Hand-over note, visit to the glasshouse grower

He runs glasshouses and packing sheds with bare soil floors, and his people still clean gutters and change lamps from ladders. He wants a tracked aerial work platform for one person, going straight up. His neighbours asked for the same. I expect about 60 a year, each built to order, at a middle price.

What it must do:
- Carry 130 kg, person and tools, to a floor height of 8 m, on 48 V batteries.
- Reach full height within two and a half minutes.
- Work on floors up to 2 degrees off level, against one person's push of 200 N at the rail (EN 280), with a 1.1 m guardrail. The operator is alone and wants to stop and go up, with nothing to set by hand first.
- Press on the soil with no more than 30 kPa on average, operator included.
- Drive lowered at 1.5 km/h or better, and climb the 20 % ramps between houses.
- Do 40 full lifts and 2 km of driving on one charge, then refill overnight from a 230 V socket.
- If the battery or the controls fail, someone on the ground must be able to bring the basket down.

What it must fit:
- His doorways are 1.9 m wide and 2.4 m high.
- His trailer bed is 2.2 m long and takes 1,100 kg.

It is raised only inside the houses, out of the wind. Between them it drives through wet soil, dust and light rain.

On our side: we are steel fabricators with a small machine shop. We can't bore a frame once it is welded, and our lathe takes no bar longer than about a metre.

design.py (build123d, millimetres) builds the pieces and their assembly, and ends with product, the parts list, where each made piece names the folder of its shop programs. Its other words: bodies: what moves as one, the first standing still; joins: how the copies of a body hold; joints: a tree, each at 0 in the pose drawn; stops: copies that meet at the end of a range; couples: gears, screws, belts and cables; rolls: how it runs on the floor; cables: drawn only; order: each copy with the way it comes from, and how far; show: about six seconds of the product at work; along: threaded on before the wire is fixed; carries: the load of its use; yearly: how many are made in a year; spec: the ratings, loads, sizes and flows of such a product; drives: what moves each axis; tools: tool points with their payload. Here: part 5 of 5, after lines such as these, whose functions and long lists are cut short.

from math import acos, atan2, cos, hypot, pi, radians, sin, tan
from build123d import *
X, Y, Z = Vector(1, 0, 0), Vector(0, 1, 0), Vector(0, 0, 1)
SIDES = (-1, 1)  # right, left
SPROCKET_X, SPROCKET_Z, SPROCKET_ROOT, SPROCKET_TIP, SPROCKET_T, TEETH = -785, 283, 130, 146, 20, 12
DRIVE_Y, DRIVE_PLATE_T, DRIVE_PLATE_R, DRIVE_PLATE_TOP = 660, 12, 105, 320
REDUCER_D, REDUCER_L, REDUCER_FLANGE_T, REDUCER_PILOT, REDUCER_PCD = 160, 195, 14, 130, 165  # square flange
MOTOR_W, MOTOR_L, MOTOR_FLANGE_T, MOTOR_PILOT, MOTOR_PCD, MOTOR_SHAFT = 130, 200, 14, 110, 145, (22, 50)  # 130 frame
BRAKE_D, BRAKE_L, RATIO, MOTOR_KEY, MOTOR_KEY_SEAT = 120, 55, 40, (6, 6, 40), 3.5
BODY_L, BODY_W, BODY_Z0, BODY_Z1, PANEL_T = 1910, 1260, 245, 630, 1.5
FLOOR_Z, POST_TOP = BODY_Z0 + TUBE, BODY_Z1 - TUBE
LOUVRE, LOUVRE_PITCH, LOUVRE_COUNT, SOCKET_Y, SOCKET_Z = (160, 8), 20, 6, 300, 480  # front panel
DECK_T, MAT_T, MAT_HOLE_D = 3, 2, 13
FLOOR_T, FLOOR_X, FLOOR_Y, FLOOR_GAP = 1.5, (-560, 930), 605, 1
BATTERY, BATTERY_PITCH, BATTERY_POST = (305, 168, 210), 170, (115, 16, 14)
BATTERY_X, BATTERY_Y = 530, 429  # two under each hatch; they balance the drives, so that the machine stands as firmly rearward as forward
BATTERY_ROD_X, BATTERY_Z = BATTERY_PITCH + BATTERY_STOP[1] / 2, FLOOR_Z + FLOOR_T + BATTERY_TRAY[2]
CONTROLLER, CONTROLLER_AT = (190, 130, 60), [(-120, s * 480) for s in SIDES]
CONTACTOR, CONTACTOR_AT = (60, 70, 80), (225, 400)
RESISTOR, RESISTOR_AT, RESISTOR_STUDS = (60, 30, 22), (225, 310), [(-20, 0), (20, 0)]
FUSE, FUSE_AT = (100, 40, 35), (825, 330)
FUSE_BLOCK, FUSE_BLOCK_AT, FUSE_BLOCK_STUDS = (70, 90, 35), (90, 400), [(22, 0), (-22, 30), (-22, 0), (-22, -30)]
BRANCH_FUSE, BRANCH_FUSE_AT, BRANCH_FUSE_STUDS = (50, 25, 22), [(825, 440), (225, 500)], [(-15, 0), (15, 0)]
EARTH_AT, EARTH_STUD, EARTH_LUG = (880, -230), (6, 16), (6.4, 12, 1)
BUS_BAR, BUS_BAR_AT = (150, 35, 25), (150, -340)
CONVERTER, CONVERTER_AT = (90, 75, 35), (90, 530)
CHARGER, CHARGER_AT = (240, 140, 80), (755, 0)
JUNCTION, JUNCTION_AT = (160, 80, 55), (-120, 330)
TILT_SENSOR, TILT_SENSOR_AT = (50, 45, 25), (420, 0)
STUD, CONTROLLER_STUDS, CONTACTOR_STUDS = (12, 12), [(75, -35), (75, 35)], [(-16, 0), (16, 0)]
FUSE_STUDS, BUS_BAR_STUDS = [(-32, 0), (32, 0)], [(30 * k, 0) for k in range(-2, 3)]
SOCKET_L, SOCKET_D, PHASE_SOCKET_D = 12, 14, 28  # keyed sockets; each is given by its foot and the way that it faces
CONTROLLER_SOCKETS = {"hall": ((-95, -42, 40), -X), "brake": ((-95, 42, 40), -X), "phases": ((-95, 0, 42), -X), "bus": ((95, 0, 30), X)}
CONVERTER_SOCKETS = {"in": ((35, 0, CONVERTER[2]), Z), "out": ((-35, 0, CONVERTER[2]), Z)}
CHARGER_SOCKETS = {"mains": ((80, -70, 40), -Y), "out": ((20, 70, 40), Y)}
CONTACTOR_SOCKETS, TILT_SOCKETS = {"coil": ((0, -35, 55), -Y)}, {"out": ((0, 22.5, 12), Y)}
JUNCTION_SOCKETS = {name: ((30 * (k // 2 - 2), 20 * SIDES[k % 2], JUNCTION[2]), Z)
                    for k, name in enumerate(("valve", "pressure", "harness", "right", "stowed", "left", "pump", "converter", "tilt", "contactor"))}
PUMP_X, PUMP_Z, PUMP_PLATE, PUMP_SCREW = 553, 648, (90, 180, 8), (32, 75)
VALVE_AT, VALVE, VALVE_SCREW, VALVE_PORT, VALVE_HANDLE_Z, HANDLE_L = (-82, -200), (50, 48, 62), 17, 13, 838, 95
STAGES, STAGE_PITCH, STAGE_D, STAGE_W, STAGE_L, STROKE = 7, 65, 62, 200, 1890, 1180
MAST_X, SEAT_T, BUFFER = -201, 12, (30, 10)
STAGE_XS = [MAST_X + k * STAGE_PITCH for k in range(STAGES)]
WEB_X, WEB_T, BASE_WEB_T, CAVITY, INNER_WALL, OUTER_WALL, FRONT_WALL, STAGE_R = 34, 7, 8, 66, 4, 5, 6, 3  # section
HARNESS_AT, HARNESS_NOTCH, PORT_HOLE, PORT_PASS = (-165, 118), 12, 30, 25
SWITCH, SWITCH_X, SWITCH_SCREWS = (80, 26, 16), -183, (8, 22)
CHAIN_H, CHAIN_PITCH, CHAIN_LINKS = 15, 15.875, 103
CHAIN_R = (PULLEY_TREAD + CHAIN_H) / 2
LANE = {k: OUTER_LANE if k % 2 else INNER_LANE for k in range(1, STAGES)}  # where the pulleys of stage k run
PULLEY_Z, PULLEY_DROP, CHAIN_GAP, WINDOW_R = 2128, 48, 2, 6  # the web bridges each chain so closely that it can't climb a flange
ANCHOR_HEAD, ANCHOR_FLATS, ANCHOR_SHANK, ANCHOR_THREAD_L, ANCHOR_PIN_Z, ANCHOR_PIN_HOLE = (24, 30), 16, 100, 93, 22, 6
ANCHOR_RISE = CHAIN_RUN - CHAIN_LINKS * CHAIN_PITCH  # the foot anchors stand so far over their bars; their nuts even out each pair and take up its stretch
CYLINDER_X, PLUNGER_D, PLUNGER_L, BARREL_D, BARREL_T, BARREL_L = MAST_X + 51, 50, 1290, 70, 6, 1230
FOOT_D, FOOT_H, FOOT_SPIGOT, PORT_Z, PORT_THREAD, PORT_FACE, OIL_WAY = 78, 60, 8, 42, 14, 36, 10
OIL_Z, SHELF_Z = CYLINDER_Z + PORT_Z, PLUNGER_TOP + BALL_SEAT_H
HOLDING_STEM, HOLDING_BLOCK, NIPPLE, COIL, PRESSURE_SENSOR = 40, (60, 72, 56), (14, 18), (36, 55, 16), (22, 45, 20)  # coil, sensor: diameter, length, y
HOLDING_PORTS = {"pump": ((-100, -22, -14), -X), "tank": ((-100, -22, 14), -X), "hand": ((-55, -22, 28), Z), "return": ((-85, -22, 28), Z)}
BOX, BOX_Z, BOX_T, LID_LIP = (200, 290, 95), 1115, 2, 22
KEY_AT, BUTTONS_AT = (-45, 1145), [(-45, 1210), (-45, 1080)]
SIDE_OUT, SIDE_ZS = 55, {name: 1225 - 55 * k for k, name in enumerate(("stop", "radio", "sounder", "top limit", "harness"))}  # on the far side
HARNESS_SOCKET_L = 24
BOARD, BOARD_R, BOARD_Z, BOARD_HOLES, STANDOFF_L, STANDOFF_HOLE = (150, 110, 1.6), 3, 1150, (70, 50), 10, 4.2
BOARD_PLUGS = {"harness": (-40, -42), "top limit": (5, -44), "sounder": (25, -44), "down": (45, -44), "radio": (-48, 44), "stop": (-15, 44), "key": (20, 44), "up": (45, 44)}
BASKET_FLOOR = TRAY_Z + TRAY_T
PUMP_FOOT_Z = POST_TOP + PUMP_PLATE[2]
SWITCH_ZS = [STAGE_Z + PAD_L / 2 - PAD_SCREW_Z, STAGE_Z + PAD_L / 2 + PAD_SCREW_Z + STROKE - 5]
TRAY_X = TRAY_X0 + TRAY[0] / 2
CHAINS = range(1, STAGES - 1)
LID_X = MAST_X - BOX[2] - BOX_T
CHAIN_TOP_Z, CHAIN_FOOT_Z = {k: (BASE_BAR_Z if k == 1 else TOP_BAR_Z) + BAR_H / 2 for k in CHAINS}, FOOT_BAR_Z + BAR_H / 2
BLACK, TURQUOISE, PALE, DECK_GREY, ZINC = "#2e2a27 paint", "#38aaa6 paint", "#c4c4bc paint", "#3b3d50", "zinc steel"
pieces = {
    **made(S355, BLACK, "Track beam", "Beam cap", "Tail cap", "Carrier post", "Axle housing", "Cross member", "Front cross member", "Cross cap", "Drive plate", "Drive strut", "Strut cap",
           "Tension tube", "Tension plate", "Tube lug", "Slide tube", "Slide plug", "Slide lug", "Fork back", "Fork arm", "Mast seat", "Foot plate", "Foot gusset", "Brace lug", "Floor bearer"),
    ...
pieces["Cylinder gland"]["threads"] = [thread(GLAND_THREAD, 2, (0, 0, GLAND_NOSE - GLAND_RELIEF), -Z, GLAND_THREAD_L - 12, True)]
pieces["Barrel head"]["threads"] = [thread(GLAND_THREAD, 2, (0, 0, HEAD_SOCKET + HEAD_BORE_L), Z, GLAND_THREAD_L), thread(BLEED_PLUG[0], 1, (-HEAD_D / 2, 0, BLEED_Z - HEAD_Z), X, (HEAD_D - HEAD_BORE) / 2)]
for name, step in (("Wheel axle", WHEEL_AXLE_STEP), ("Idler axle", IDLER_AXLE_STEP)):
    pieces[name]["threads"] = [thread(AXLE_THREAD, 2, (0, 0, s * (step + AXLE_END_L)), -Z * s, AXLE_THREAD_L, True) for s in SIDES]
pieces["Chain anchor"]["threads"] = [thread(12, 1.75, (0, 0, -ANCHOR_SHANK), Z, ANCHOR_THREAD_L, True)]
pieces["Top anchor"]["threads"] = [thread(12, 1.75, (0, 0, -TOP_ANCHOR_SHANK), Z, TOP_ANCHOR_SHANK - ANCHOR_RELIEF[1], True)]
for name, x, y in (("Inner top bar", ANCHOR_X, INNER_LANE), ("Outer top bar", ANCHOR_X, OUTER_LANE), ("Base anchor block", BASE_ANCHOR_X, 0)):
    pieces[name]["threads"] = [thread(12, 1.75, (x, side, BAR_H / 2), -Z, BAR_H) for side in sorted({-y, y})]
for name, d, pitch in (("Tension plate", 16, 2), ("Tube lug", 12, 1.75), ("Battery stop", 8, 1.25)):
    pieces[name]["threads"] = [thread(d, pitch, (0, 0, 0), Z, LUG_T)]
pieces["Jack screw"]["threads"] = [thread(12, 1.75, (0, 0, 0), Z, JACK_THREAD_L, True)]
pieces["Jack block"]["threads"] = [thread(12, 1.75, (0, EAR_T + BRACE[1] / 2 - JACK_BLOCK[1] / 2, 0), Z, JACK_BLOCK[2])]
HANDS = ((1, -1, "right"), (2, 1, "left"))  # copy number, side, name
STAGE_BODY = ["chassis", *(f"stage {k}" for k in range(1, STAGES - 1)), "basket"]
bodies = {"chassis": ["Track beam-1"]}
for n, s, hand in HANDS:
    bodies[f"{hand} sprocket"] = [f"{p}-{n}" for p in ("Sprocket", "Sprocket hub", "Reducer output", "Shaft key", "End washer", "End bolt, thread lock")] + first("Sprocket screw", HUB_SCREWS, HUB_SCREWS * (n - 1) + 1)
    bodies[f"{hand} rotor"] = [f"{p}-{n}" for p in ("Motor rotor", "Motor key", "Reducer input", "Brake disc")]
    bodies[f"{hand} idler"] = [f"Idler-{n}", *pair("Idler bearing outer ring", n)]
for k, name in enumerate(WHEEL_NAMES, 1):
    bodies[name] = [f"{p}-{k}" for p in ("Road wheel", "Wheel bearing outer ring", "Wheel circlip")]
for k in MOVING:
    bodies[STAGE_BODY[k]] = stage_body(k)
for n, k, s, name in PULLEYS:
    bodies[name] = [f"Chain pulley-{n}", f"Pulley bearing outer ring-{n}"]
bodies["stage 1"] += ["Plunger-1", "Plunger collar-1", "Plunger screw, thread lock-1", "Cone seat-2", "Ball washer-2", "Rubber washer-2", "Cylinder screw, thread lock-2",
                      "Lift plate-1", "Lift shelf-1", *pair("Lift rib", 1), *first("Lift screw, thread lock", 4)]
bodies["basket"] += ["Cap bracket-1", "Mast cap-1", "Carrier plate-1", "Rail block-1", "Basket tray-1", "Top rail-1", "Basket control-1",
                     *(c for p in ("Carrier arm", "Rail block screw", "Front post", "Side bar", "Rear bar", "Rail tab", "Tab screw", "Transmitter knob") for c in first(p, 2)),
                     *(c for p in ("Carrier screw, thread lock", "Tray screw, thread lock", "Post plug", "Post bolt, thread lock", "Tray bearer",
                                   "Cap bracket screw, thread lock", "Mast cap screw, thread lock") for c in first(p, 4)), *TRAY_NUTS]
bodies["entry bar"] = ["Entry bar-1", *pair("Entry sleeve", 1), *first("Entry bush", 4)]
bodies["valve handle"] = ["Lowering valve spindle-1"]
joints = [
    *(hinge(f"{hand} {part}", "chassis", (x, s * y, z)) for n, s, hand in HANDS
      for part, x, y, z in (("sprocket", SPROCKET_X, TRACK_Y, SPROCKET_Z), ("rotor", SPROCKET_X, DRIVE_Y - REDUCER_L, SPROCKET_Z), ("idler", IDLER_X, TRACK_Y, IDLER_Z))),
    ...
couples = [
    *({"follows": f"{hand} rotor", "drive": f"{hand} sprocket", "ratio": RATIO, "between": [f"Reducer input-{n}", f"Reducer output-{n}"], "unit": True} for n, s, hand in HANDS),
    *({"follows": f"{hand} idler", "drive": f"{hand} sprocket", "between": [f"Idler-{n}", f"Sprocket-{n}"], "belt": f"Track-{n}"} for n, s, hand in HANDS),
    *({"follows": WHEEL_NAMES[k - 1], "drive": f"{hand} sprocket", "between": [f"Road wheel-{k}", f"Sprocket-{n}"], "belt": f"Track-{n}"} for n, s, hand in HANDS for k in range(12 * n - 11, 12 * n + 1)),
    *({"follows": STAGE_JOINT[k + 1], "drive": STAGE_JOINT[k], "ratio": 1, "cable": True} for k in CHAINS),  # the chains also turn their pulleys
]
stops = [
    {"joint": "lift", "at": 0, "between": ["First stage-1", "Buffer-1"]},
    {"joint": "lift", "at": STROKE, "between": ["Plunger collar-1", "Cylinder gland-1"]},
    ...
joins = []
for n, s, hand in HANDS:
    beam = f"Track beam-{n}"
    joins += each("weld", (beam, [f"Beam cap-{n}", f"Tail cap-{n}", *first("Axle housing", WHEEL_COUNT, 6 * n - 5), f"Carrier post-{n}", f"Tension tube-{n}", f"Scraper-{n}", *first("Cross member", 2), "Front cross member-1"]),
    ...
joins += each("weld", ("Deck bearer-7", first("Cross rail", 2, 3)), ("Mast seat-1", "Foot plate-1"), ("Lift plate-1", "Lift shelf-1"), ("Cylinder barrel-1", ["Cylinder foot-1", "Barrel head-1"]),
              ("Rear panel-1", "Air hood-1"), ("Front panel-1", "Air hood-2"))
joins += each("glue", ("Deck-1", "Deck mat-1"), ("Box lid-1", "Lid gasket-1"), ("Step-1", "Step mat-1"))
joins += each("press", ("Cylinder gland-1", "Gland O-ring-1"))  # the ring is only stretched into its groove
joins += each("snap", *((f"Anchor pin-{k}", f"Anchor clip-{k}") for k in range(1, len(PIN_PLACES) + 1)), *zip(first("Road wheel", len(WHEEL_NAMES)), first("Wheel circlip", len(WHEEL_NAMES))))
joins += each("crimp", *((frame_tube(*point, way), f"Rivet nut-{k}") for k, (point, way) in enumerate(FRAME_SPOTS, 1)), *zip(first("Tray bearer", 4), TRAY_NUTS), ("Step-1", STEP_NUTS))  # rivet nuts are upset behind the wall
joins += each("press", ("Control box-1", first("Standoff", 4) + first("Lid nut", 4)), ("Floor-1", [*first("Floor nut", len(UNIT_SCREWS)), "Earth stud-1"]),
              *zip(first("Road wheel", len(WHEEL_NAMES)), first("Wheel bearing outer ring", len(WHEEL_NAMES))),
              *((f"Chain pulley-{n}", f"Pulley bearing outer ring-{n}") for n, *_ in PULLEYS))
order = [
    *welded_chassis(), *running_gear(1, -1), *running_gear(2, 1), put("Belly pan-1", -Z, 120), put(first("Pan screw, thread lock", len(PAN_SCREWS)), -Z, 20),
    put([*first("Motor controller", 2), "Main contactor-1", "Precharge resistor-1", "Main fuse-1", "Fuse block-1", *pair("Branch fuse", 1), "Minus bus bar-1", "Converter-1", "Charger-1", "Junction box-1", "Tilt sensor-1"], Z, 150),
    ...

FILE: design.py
# ---------------------------------------------------------------- chains, hoses and wiring

def chain(k, s):
    """A leaf chain BL544 from the top of stage k - 1, over a pulley of stage k, to the foot of stage k + 1."""
    x, y, rise = STAGE_XS[k] + WEB_X, s * LANE[k], ANCHOR_HEAD[1]
    over = [[STAGE_BODY[k], [x - CHAIN_R * cos(a), y, PULLEY_Z + CHAIN_R * sin(a)], [sin(a), 0, cos(a)]] for a in map(radians, range(0, 181, 45))]
    return {"d": CHAIN_H, "finish": "blackened steel",  # its links are not drawn
            "through": [[STAGE_BODY[k - 1], [x - CHAIN_R, y, CHAIN_TOP_Z[k] + rise], list(Z)], *over, [STAGE_BODY[k + 1], [x + CHAIN_R, y, CHAIN_FOOT_Z + ANCHOR_RISE + rise], list(-Z)]]}


def lay(d, colour, *corners):
    """A cable or hose in the chassis, along straight runs that are joined by bends of four diameters."""
    corners = [Vector(c) for c in corners]
    ways = [(b - a).normalized() for a, b in zip(corners, corners[1:])]
    through = [(corners[0], ways[0])]
    for corner, before, after in zip(corners[1:], ways, ways[1:]):
        leg = 4 * d * tan(acos(before.dot(after)) / 2)
        through += [(corner - before * leg, before), (corner + after * leg, after)]
    through.append((corners[-1], ways[-1]))
    return {"d": d, "finish": colour + " rubber", "through": [["chassis", list(point), list(way)] for point, way in through]}


def stud(size, place, x, y):
    return Vector(place[0] + x, place[1] + y, FLOOR_Z + FLOOR_T + size[2] + STUD[1])


def plug(place, socket, straight=40):
    """The mouth of a floor unit's socket, and the end of the straight run that leaves it."""
    foot, way = socket
    mouth = Vector(*place, FLOOR_Z + FLOOR_T) + Vector(foot) + way * SOCKET_L
    return mouth, mouth + way * straight


def junction(name, height):
    return plug(JUNCTION_AT, JUNCTION_SOCKETS[name], height)[::-1]


def pole(side, row, end):
    """A battery's post: on the right or left side, in the rear or front row, at the inner or outer end."""
    return Vector(BATTERY_X + row * BATTERY_PITCH / 2, side * (BATTERY_Y + end * BATTERY_POST[0]), BATTERY_Z + BATTERY[2] + BATTERY_POST[2])


def over(point, z):
    return Vector(point.X, point.Y, z)


def nipple(name, straight):
    """A nipple's mouth on the holding valve, and the end of the straight run that leaves it."""
    foot, way = HOLDING_PORTS[name]
    mouth = HOLDING_AT + Vector(foot) + way * NIPPLE[1]
    return mouth, mouth + way * straight


def on_board(name):
    x, y = BOARD_PLUGS[name]
    return Vector(MAST_X - STANDOFF_L - BOARD[2], -x, BOARD_Z + y)


def to_board(name, *corners):
    """A lead inside the control box, from a device to its keyed plug."""
    return lay(PAIR_D, "grey", *corners, on_board(name) - X * 26, on_board(name))


MAIN_D, BRANCH_D, PHASES_D, HARNESS_D, CORD_D, SIGNAL_D, PAIR_D = 11, 8, 14, 10, 7, 5, 3  # 25 mm2, 10 mm2, 3 x 10 mm2, 14 x 0.75 mm2
HOSE_D, PIPE_D = 12, 8  # hose DN6, 250 bar; steel pipe 8 x 1.5
FUSE_IN, FUSE_OUT = (stud(FUSE, FUSE_AT, *p) for p in FUSE_STUDS)
CONTACTOR_OUT, CONTACTOR_IN = (stud(CONTACTOR, CONTACTOR_AT, *p) for p in CONTACTOR_STUDS)
RESISTOR_OUT, RESISTOR_IN = (stud(RESISTOR, RESISTOR_AT, *p) for p in RESISTOR_STUDS)
BLOCK_IN, LEFT_FUSE, PUMP_FUSE, RIGHT_FUSE = (stud(FUSE_BLOCK, FUSE_BLOCK_AT, *p) for p in FUSE_BLOCK_STUDS)
CHARGER_FUSE, CONVERTER_FUSE = ([stud(BRANCH_FUSE, place, *p) for p in BRANCH_FUSE_STUDS] for place in BRANCH_FUSE_AT)
MINUS = [stud(BUS_BAR, BUS_BAR_AT, *p) for p in BUS_BAR_STUDS]
DRIVE_MINUS, DRIVE_PLUS = ([stud(CONTROLLER, place, *p) for place in CONTROLLER_AT] for p in CONTROLLER_STUDS)
ISOLATOR_X, INLET_X, PUMP_MOTOR_X, PUMP_RELAY_X = BODY_L / 2 - 55, BODY_L / 2 - 35, PUMP_X - 185, PUMP_X - 140
MOTOR_PLUG_Y, MOTOR_PLUG_Z, BRAKE_Y = DRIVE_Y - REDUCER_L - MOTOR_L + 100, SPROCKET_Z + MOTOR_W / 2 + 10, DRIVE_Y - REDUCER_L - MOTOR_L - BRAKE_L / 2
DEVICE_X, DEVICE_Y, SIDE_X, BLOCK_PORT_Z, NIPPLE_Z = LID_X - BOX_T + 42, BOX[0] / 2 - 42, MAST_X - SIDE_OUT, PUMP_FOOT_Z + 22, BODY_Z1 + DECK_T - 20
LOW_RUN, CHARGE_OUT, CONVERTER_IN = FLOOR_Z + 15, plug(CHARGER_AT, CHARGER_SOCKETS["out"]), plug(CONVERTER_AT, CONVERTER_SOCKETS["in"], 30)
HOLDING_AT = Vector(CYLINDER_X - PORT_FACE, 0, OIL_Z)
COIL_PLUG = HOLDING_AT + Vector(-HOLDING_STEM - HOLDING_BLOCK[0] / 2, COIL[2], HOLDING_BLOCK[2] / 2 + COIL[1])
SENSOR_PLUG = HOLDING_AT + Vector(-HOLDING_STEM - HOLDING_BLOCK[0] - PRESSURE_SENSOR[1], PRESSURE_SENSOR[2], 0)
HAND_IN, HAND_OUT = (Vector(VALVE_AT[0], VALVE_AT[1] + s * VALVE_PORT, NIPPLE_Z) for s in (1, -1))


def drive_cables(n, s):
    """Phases, Hall sensors and brake of one motor, from its controller."""
    start = lambda name, straight: plug(CONTROLLER_AT[n - 1], CONTROLLER_SOCKETS[name], straight)
    return [lay(PHASES_D, "orange", *start("phases", 340), (-660, s * 432, MOTOR_PLUG_Z), (SPROCKET_X, s * 432, MOTOR_PLUG_Z), (SPROCKET_X, s * MOTOR_PLUG_Y, MOTOR_PLUG_Z)),
            lay(SIGNAL_D, "grey", *start("hall", 60), (-420, s * 400, 390), (-725, s * 400, 390), (-725, s * 340, MOTOR_PLUG_Z), (SPROCKET_X + 28, s * 340, MOTOR_PLUG_Z)),
            lay(SIGNAL_D, "black", *start("brake", 40), (-400, s * 390, 410), (-712, s * 390, 410), (-712, s * BRAKE_Y, 410), (SPROCKET_X, s * BRAKE_Y, 410), (SPROCKET_X, s * BRAKE_Y, SPROCKET_Z + BRAKE_D / 2))]


# 48 V: four 12 V 100 Ah batteries in series, through the 100 A fuse, the isolator and the main contactor (25 mm2) to the fuse block, and from there
#   in 10 mm2 to both motor controllers (37 A rated, 73 A for seconds; 60 A each) and the pump's contactor (25 A; 40 A); all return to the minus bus bar.
#   The resistor across the main contactor charges the controllers before it closes.
#   Each controller feeds its motor's phases, reads its Hall sensors and lifts its spring brake.
#   The thin leads of the charger and the converter each have a 15 A fuse where they leave the main line.
# 230 V: from the inlet to the charger only, which has its own fuse; the inlet's earth goes to its case and to a stud in the floor.
# 24 V, 5 A: from the converter, behind the isolator, through the junction box and the harness to the control board.
#   The board reads the key, the two buttons, the tilt sensor, both limit sensors, the cylinder's pressure, the stop loop and the contactor's
#   mirror contact, and talks to the controllers and the receiver by RS-485.
#   Its four outputs switch the coils of the main contactor, the pump's contactor and the holding valve, and the sounder.
#   It refuses a lift that starts at over 91 bar (120 % of the payload at most), and stops the lowering when the pressure falls away, before a chain goes slack.
#   It runs the pump on for 3 s past the top limit sensor, so that the plunger's collar ends the lift.
#   The sounder warns of tilt, overload, lowering and driving.
# Key: at "basket" only the radio commands. At "ground" only the two buttons do, and the key bridges the receiver's stop relay.
# Stop loop: key switch, stop button and that relay lie in series in the supply of the coils and of the controllers' enable inputs. When it opens,
#   the controllers switch off, the main contactor drops, the brakes close and the holding valve shuts. A welded contactor bars the next start.
cables = [
    *(chain(k, s) for k in CHAINS for s in SIDES),
    *(lay(MAIN_D, "black", pole(s, -1, 1), (pole(s, -1, 1) + pole(s, 1, 1)) / 2 + Z * 20, pole(s, 1, 1)) for s in SIDES),
    lay(MAIN_D, "black", pole(-1, -1, -1), pole(-1, -1, -1) + Vector(0, 100, 20), pole(1, -1, -1) + Vector(0, -100, 20), pole(1, -1, -1)),
    lay(MAIN_D, "red", pole(1, 1, -1), over(FUSE_IN, 525), FUSE_IN),
    lay(MAIN_D, "red", FUSE_OUT, over(FUSE_OUT, 380), (ISOLATOR_X + 5, SOCKET_Y, 430), (ISOLATOR_X + 5, SOCKET_Y, SOCKET_Z - 10)),
    lay(MAIN_D, "red", (ISOLATOR_X, SOCKET_Y, SOCKET_Z), (850, SOCKET_Y, SOCKET_Z), (780, 240, SOCKET_Z), (330, 240, SOCKET_Z), over(CONTACTOR_IN, SOCKET_Z), CONTACTOR_IN),
    lay(MAIN_D, "red", CONTACTOR_OUT, CONTACTOR_OUT + Vector(-60, 0, 10), BLOCK_IN),
    lay(MAIN_D, "black", pole(-1, 1, -1), pole(-1, 1, -1) + Y * 74, (330, -240, SOCKET_Z), over(MINUS[4], SOCKET_Z), MINUS[4]),
    *(lay(PAIR_D, "red", a, a - Y * 25 + Z * 8, over(b, 370), b) for a, b in ((CONTACTOR_IN, RESISTOR_IN), (CONTACTOR_OUT, RESISTOR_OUT))),
    lay(BRANCH_D, "red", LEFT_FUSE, over(LEFT_FUSE, 400), over(DRIVE_PLUS[1], 400), DRIVE_PLUS[1]),
    lay(BRANCH_D, "red", RIGHT_FUSE, over(RIGHT_FUSE, 400), (335, 190, 400), (335, -200, 400), (150, -445, 400), over(DRIVE_PLUS[0], 400), DRIVE_PLUS[0]),
    lay(BRANCH_D, "red", PUMP_FUSE, over(PUMP_FUSE, 510), (320, 205, 510), (PUMP_RELAY_X, 75, 510), (PUMP_RELAY_X, 75, PUMP_Z + 75), (PUMP_RELAY_X, 25, PUMP_Z + 75)),
    lay(BRANCH_D, "black", MINUS[0], over(MINUS[0], 425), over(DRIVE_MINUS[0], 425), DRIVE_MINUS[0]),
    lay(BRANCH_D, "black", MINUS[1], over(MINUS[1], 540), (-350, -260, 540), (-350, 445, 540), over(DRIVE_MINUS[1], 540), DRIVE_MINUS[1]),
    lay(BRANCH_D, "black", MINUS[2], over(MINUS[2], 450), (PUMP_MOTOR_X, -170, 450), (PUMP_MOTOR_X, 0, 450), (PUMP_MOTOR_X, 0, PUMP_Z - 57)),
    lay(CORD_D, "black", *plug(CHARGER_AT, CHARGER_SOCKETS["mains"], 80), (835, -SOCKET_Y, SOCKET_Z), (INLET_X, -SOCKET_Y, SOCKET_Z)),
    lay(PAIR_D, "green", (INLET_X, 7 - SOCKET_Y, SOCKET_Z), (EARTH_AT[0], 7 - SOCKET_Y, SOCKET_Z), (*EARTH_AT, 400), (*EARTH_AT, FLOOR_Z + EARTH_STUD[1])),
    lay(SIGNAL_D, "red", *CHARGE_OUT, (760, 250, 350), (760, 440, 350), CHARGER_FUSE[0]),
    lay(SIGNAL_D, "red", CHARGER_FUSE[1], CHARGER_FUSE[1] + Vector(10, -50, 30), FUSE_OUT),
    lay(SIGNAL_D, "black", *CHARGE_OUT, (740, 170, LOW_RUN), (365, 170, LOW_RUN), (365, -230, LOW_RUN), (280, -290, 345), MINUS[3] + Vector(30, 40, 20), MINUS[3]),
    lay(SIGNAL_D, "red", *CONVERTER_IN, over(CONVERTER_FUSE[0], CONVERTER_IN[1].Z), CONVERTER_FUSE[0]),
    lay(SIGNAL_D, "red", CONVERTER_FUSE[1], over(CONVERTER_FUSE[1], 395), CONTACTOR_IN),
    lay(SIGNAL_D, "black", *CONVERTER_IN, (165, 470, CONVERTER_IN[1].Z), (165, 400, LOW_RUN), (165, 270, LOW_RUN), (350, 200, LOW_RUN), (350, -220, LOW_RUN), (260, -275, 345), MINUS[3] + Vector(0, 45, 20), MINUS[3]),
    *(cable for n, s, _ in HANDS for cable in drive_cables(n, s)),
    lay(SIGNAL_D, "grey", *plug(CONVERTER_AT, CONVERTER_SOCKETS["out"], 100), *junction("converter", 80)),
    lay(SIGNAL_D, "grey", *plug(CONTROLLER_AT[1], CONTROLLER_SOCKETS["bus"], 25), (12, 480, 455), *junction("left", 100)),
    lay(SIGNAL_D, "grey", *plug(CONTROLLER_AT[0], CONTROLLER_SOCKETS["bus"], 25), (12, -480, 520), (-370, -300, 520), (-370, 350, 520), *junction("right", 165)),
    lay(SIGNAL_D, "grey", *plug(CONTACTOR_AT, CONTACTOR_SOCKETS["coil"], 25), (100, 330, 385), *junction("contactor", 30)),
    lay(SIGNAL_D, "grey", *plug(TILT_SENSOR_AT, TILT_SOCKETS["out"], 100), (330, 230, 370), (100, 290, 380), *junction("tilt", 25)),
    lay(SIGNAL_D, "grey", (PUMP_RELAY_X + 10, 25, PUMP_Z + 60), (PUMP_RELAY_X + 10, 88, PUMP_Z + 60), (PUMP_RELAY_X + 10, 88, 555), (300, 220, 555), *junction("pump", 200)),
    lay(SIGNAL_D, "grey", COIL_PLUG, over(COIL_PLUG, 480), (-300, 120, 480), *junction("valve", 125)),
    lay(SIGNAL_D, "grey", SENSOR_PLUG, SENSOR_PLUG - X * 30, (-360, 250, 400), *junction("pressure", 45)),
    lay(SIGNAL_D, "grey", (SWITCH_X + 5, STAGE_W / 2 + SWITCH[2], SWITCH_ZS[0] + 8), (SWITCH_X + 5, 180, SWITCH_ZS[0] + 8), (-120, 240, 400), *junction("stowed", 45)),
    lay(HARNESS_D, "grey", *junction("harness", 150)[::-1], (*HARNESS_AT, 540), (*HARNESS_AT, 800), (HARNESS_AT[0], 175, 900), (HARNESS_AT[0], 175, SIDE_ZS["harness"]),
        (SIDE_X, 175, SIDE_ZS["harness"]), (SIDE_X, BOX[0] / 2 + HARNESS_SOCKET_L, SIDE_ZS["harness"])),
    lay(CORD_D, "grey", (SIDE_X, BOX[0] / 2 - 20, SIDE_ZS["harness"]), (SIDE_X, 30, SIDE_ZS["harness"]), on_board("harness") - X * 50, on_board("harness")),
    lay(SIGNAL_D, "grey", (SWITCH_X + 5, STAGE_W / 2 + 4, SWITCH_ZS[1] - SWITCH[1] / 2), (SWITCH_X + 5, STAGE_W / 2 + 4, 1140), (SWITCH_X - 15, 145, SIDE_ZS["top limit"]), (SIDE_X, 145, SIDE_ZS["top limit"]),
        (SIDE_X, 62, SIDE_ZS["top limit"]), on_board("top limit") - X * 62, on_board("top limit")),
    *(to_board(name, (DEVICE_X, y, z), (DEVICE_X + 14, y, z)) for name, (y, z) in (("key", KEY_AT), ("down", BUTTONS_AT[1]))),
    lay(PAIR_D, "grey", (DEVICE_X, *BUTTONS_AT[0]), (DEVICE_X + 10, *BUTTONS_AT[0]), on_board("up") - X * 12, on_board("up")),
    *(to_board(name, (SIDE_X, DEVICE_Y, SIDE_ZS[name]), (SIDE_X, 35, SIDE_ZS[name])) for name in ("stop", "radio", "sounder")),
    # The pump feeds the cylinder through the check valve in the holding valve, so no hose bears the raised load. All oil leaves through the
    # flow regulator there, at 70 mm/s of the basket: by the seat valve, or by the steel pipe and the hand valve, and then to the tank.
    lay(HOSE_D, "black", *nipple("pump", 90), (-394, -190, OIL_Z - 14), (PUMP_X + 16, -190, OIL_Z - 14), (PUMP_X + 16, -190, BLOCK_PORT_Z), (PUMP_X + 16, -60, BLOCK_PORT_Z)),
    lay(HOSE_D, "black", *nipple("tank", 60), (-364, -190, OIL_Z + 14), (PUMP_X - 16, -190, OIL_Z + 14), (PUMP_X - 16, -190, BLOCK_PORT_Z), (PUMP_X - 16, -60, BLOCK_PORT_Z)),
    {**lay(PIPE_D, "black", *nipple("hand", 160), (-241, HAND_IN.Y, 554), over(HAND_IN, 554), HAND_IN), "finish": ZINC},
    lay(HOSE_D, "black", HAND_OUT, over(HAND_OUT, 514), (-271, HAND_OUT.Y, 514), *nipple("return", 120)[::-1]),
]

product = {
    "name": "Tracked single-mast aerial work platform",
    "yearly": 60,
    "pieces": pieces,
    "bodies": bodies,
    "joins": joins,
    "joints": joints,
    "stops": stops,
    "couples": couples,
    "rolls": {"along": [1, 0, 0], "wheels": [[f"{hand} sprocket", f"Sprocket-{n}"] for n, s, hand in HANDS]},  # the sprockets stand clear of the floor and drive it through the tracks
    "drives": [
        *({"joint": f"{hand} sprocket", "by": [f"Motor stator-{n}", f"Motor rotor-{n}"], "rated": 355, "peak": 700, "speed": 225, "brake": True} for n, s, hand in HANDS),
        # 120 bar on the plunger, and the relief valve's 135. The payload asks 80 bar, and 101 to 118 with the pads' friction at full height.
        # The brake is the holding valve on the cylinder's port, which shuts without current.
        {"joint": "lift", "by": ["Cylinder barrel-1", "Plunger-1"], "rated": 23500, "peak": 26500, "speed": 11, "brake": True},
    ],
    "tools": [{"on": "Basket tray-1", "at": [TRAY_X, 0, BASKET_FLOOR], "payload_kg": 130}],
    "carries": [{"on": ["Basket tray-1"], "newtons": 1275}],
    "cables": cables,
    "order": order,
    "show": [{"move": {"roll": 700}, "seconds": 1.5}, {"move": {"entry bar": 390}, "seconds": 0.5}, {"move": {"entry bar": 0}, "seconds": 0.5},
             {"move": {"lift": STROKE}, "seconds": 2.5}, {"move": {"lift": 0}, "seconds": 2}],
    # It drives outdoors while lowered, but is raised only within 2 degrees of level and out of the wind
    "spec": {"grams": 920000, "size": [2090, 1669, 2215], "volts": 48, "use": "vehicle, outdoor",
             "loads": [{"in": "Cylinder barrel-1", "bar": 135}, *({"on": "Top rail-1", "newtons": 200, "way": list(way)} for way in (X, Y))]},  # the relief valve's setting; one person's push, EN 280
}
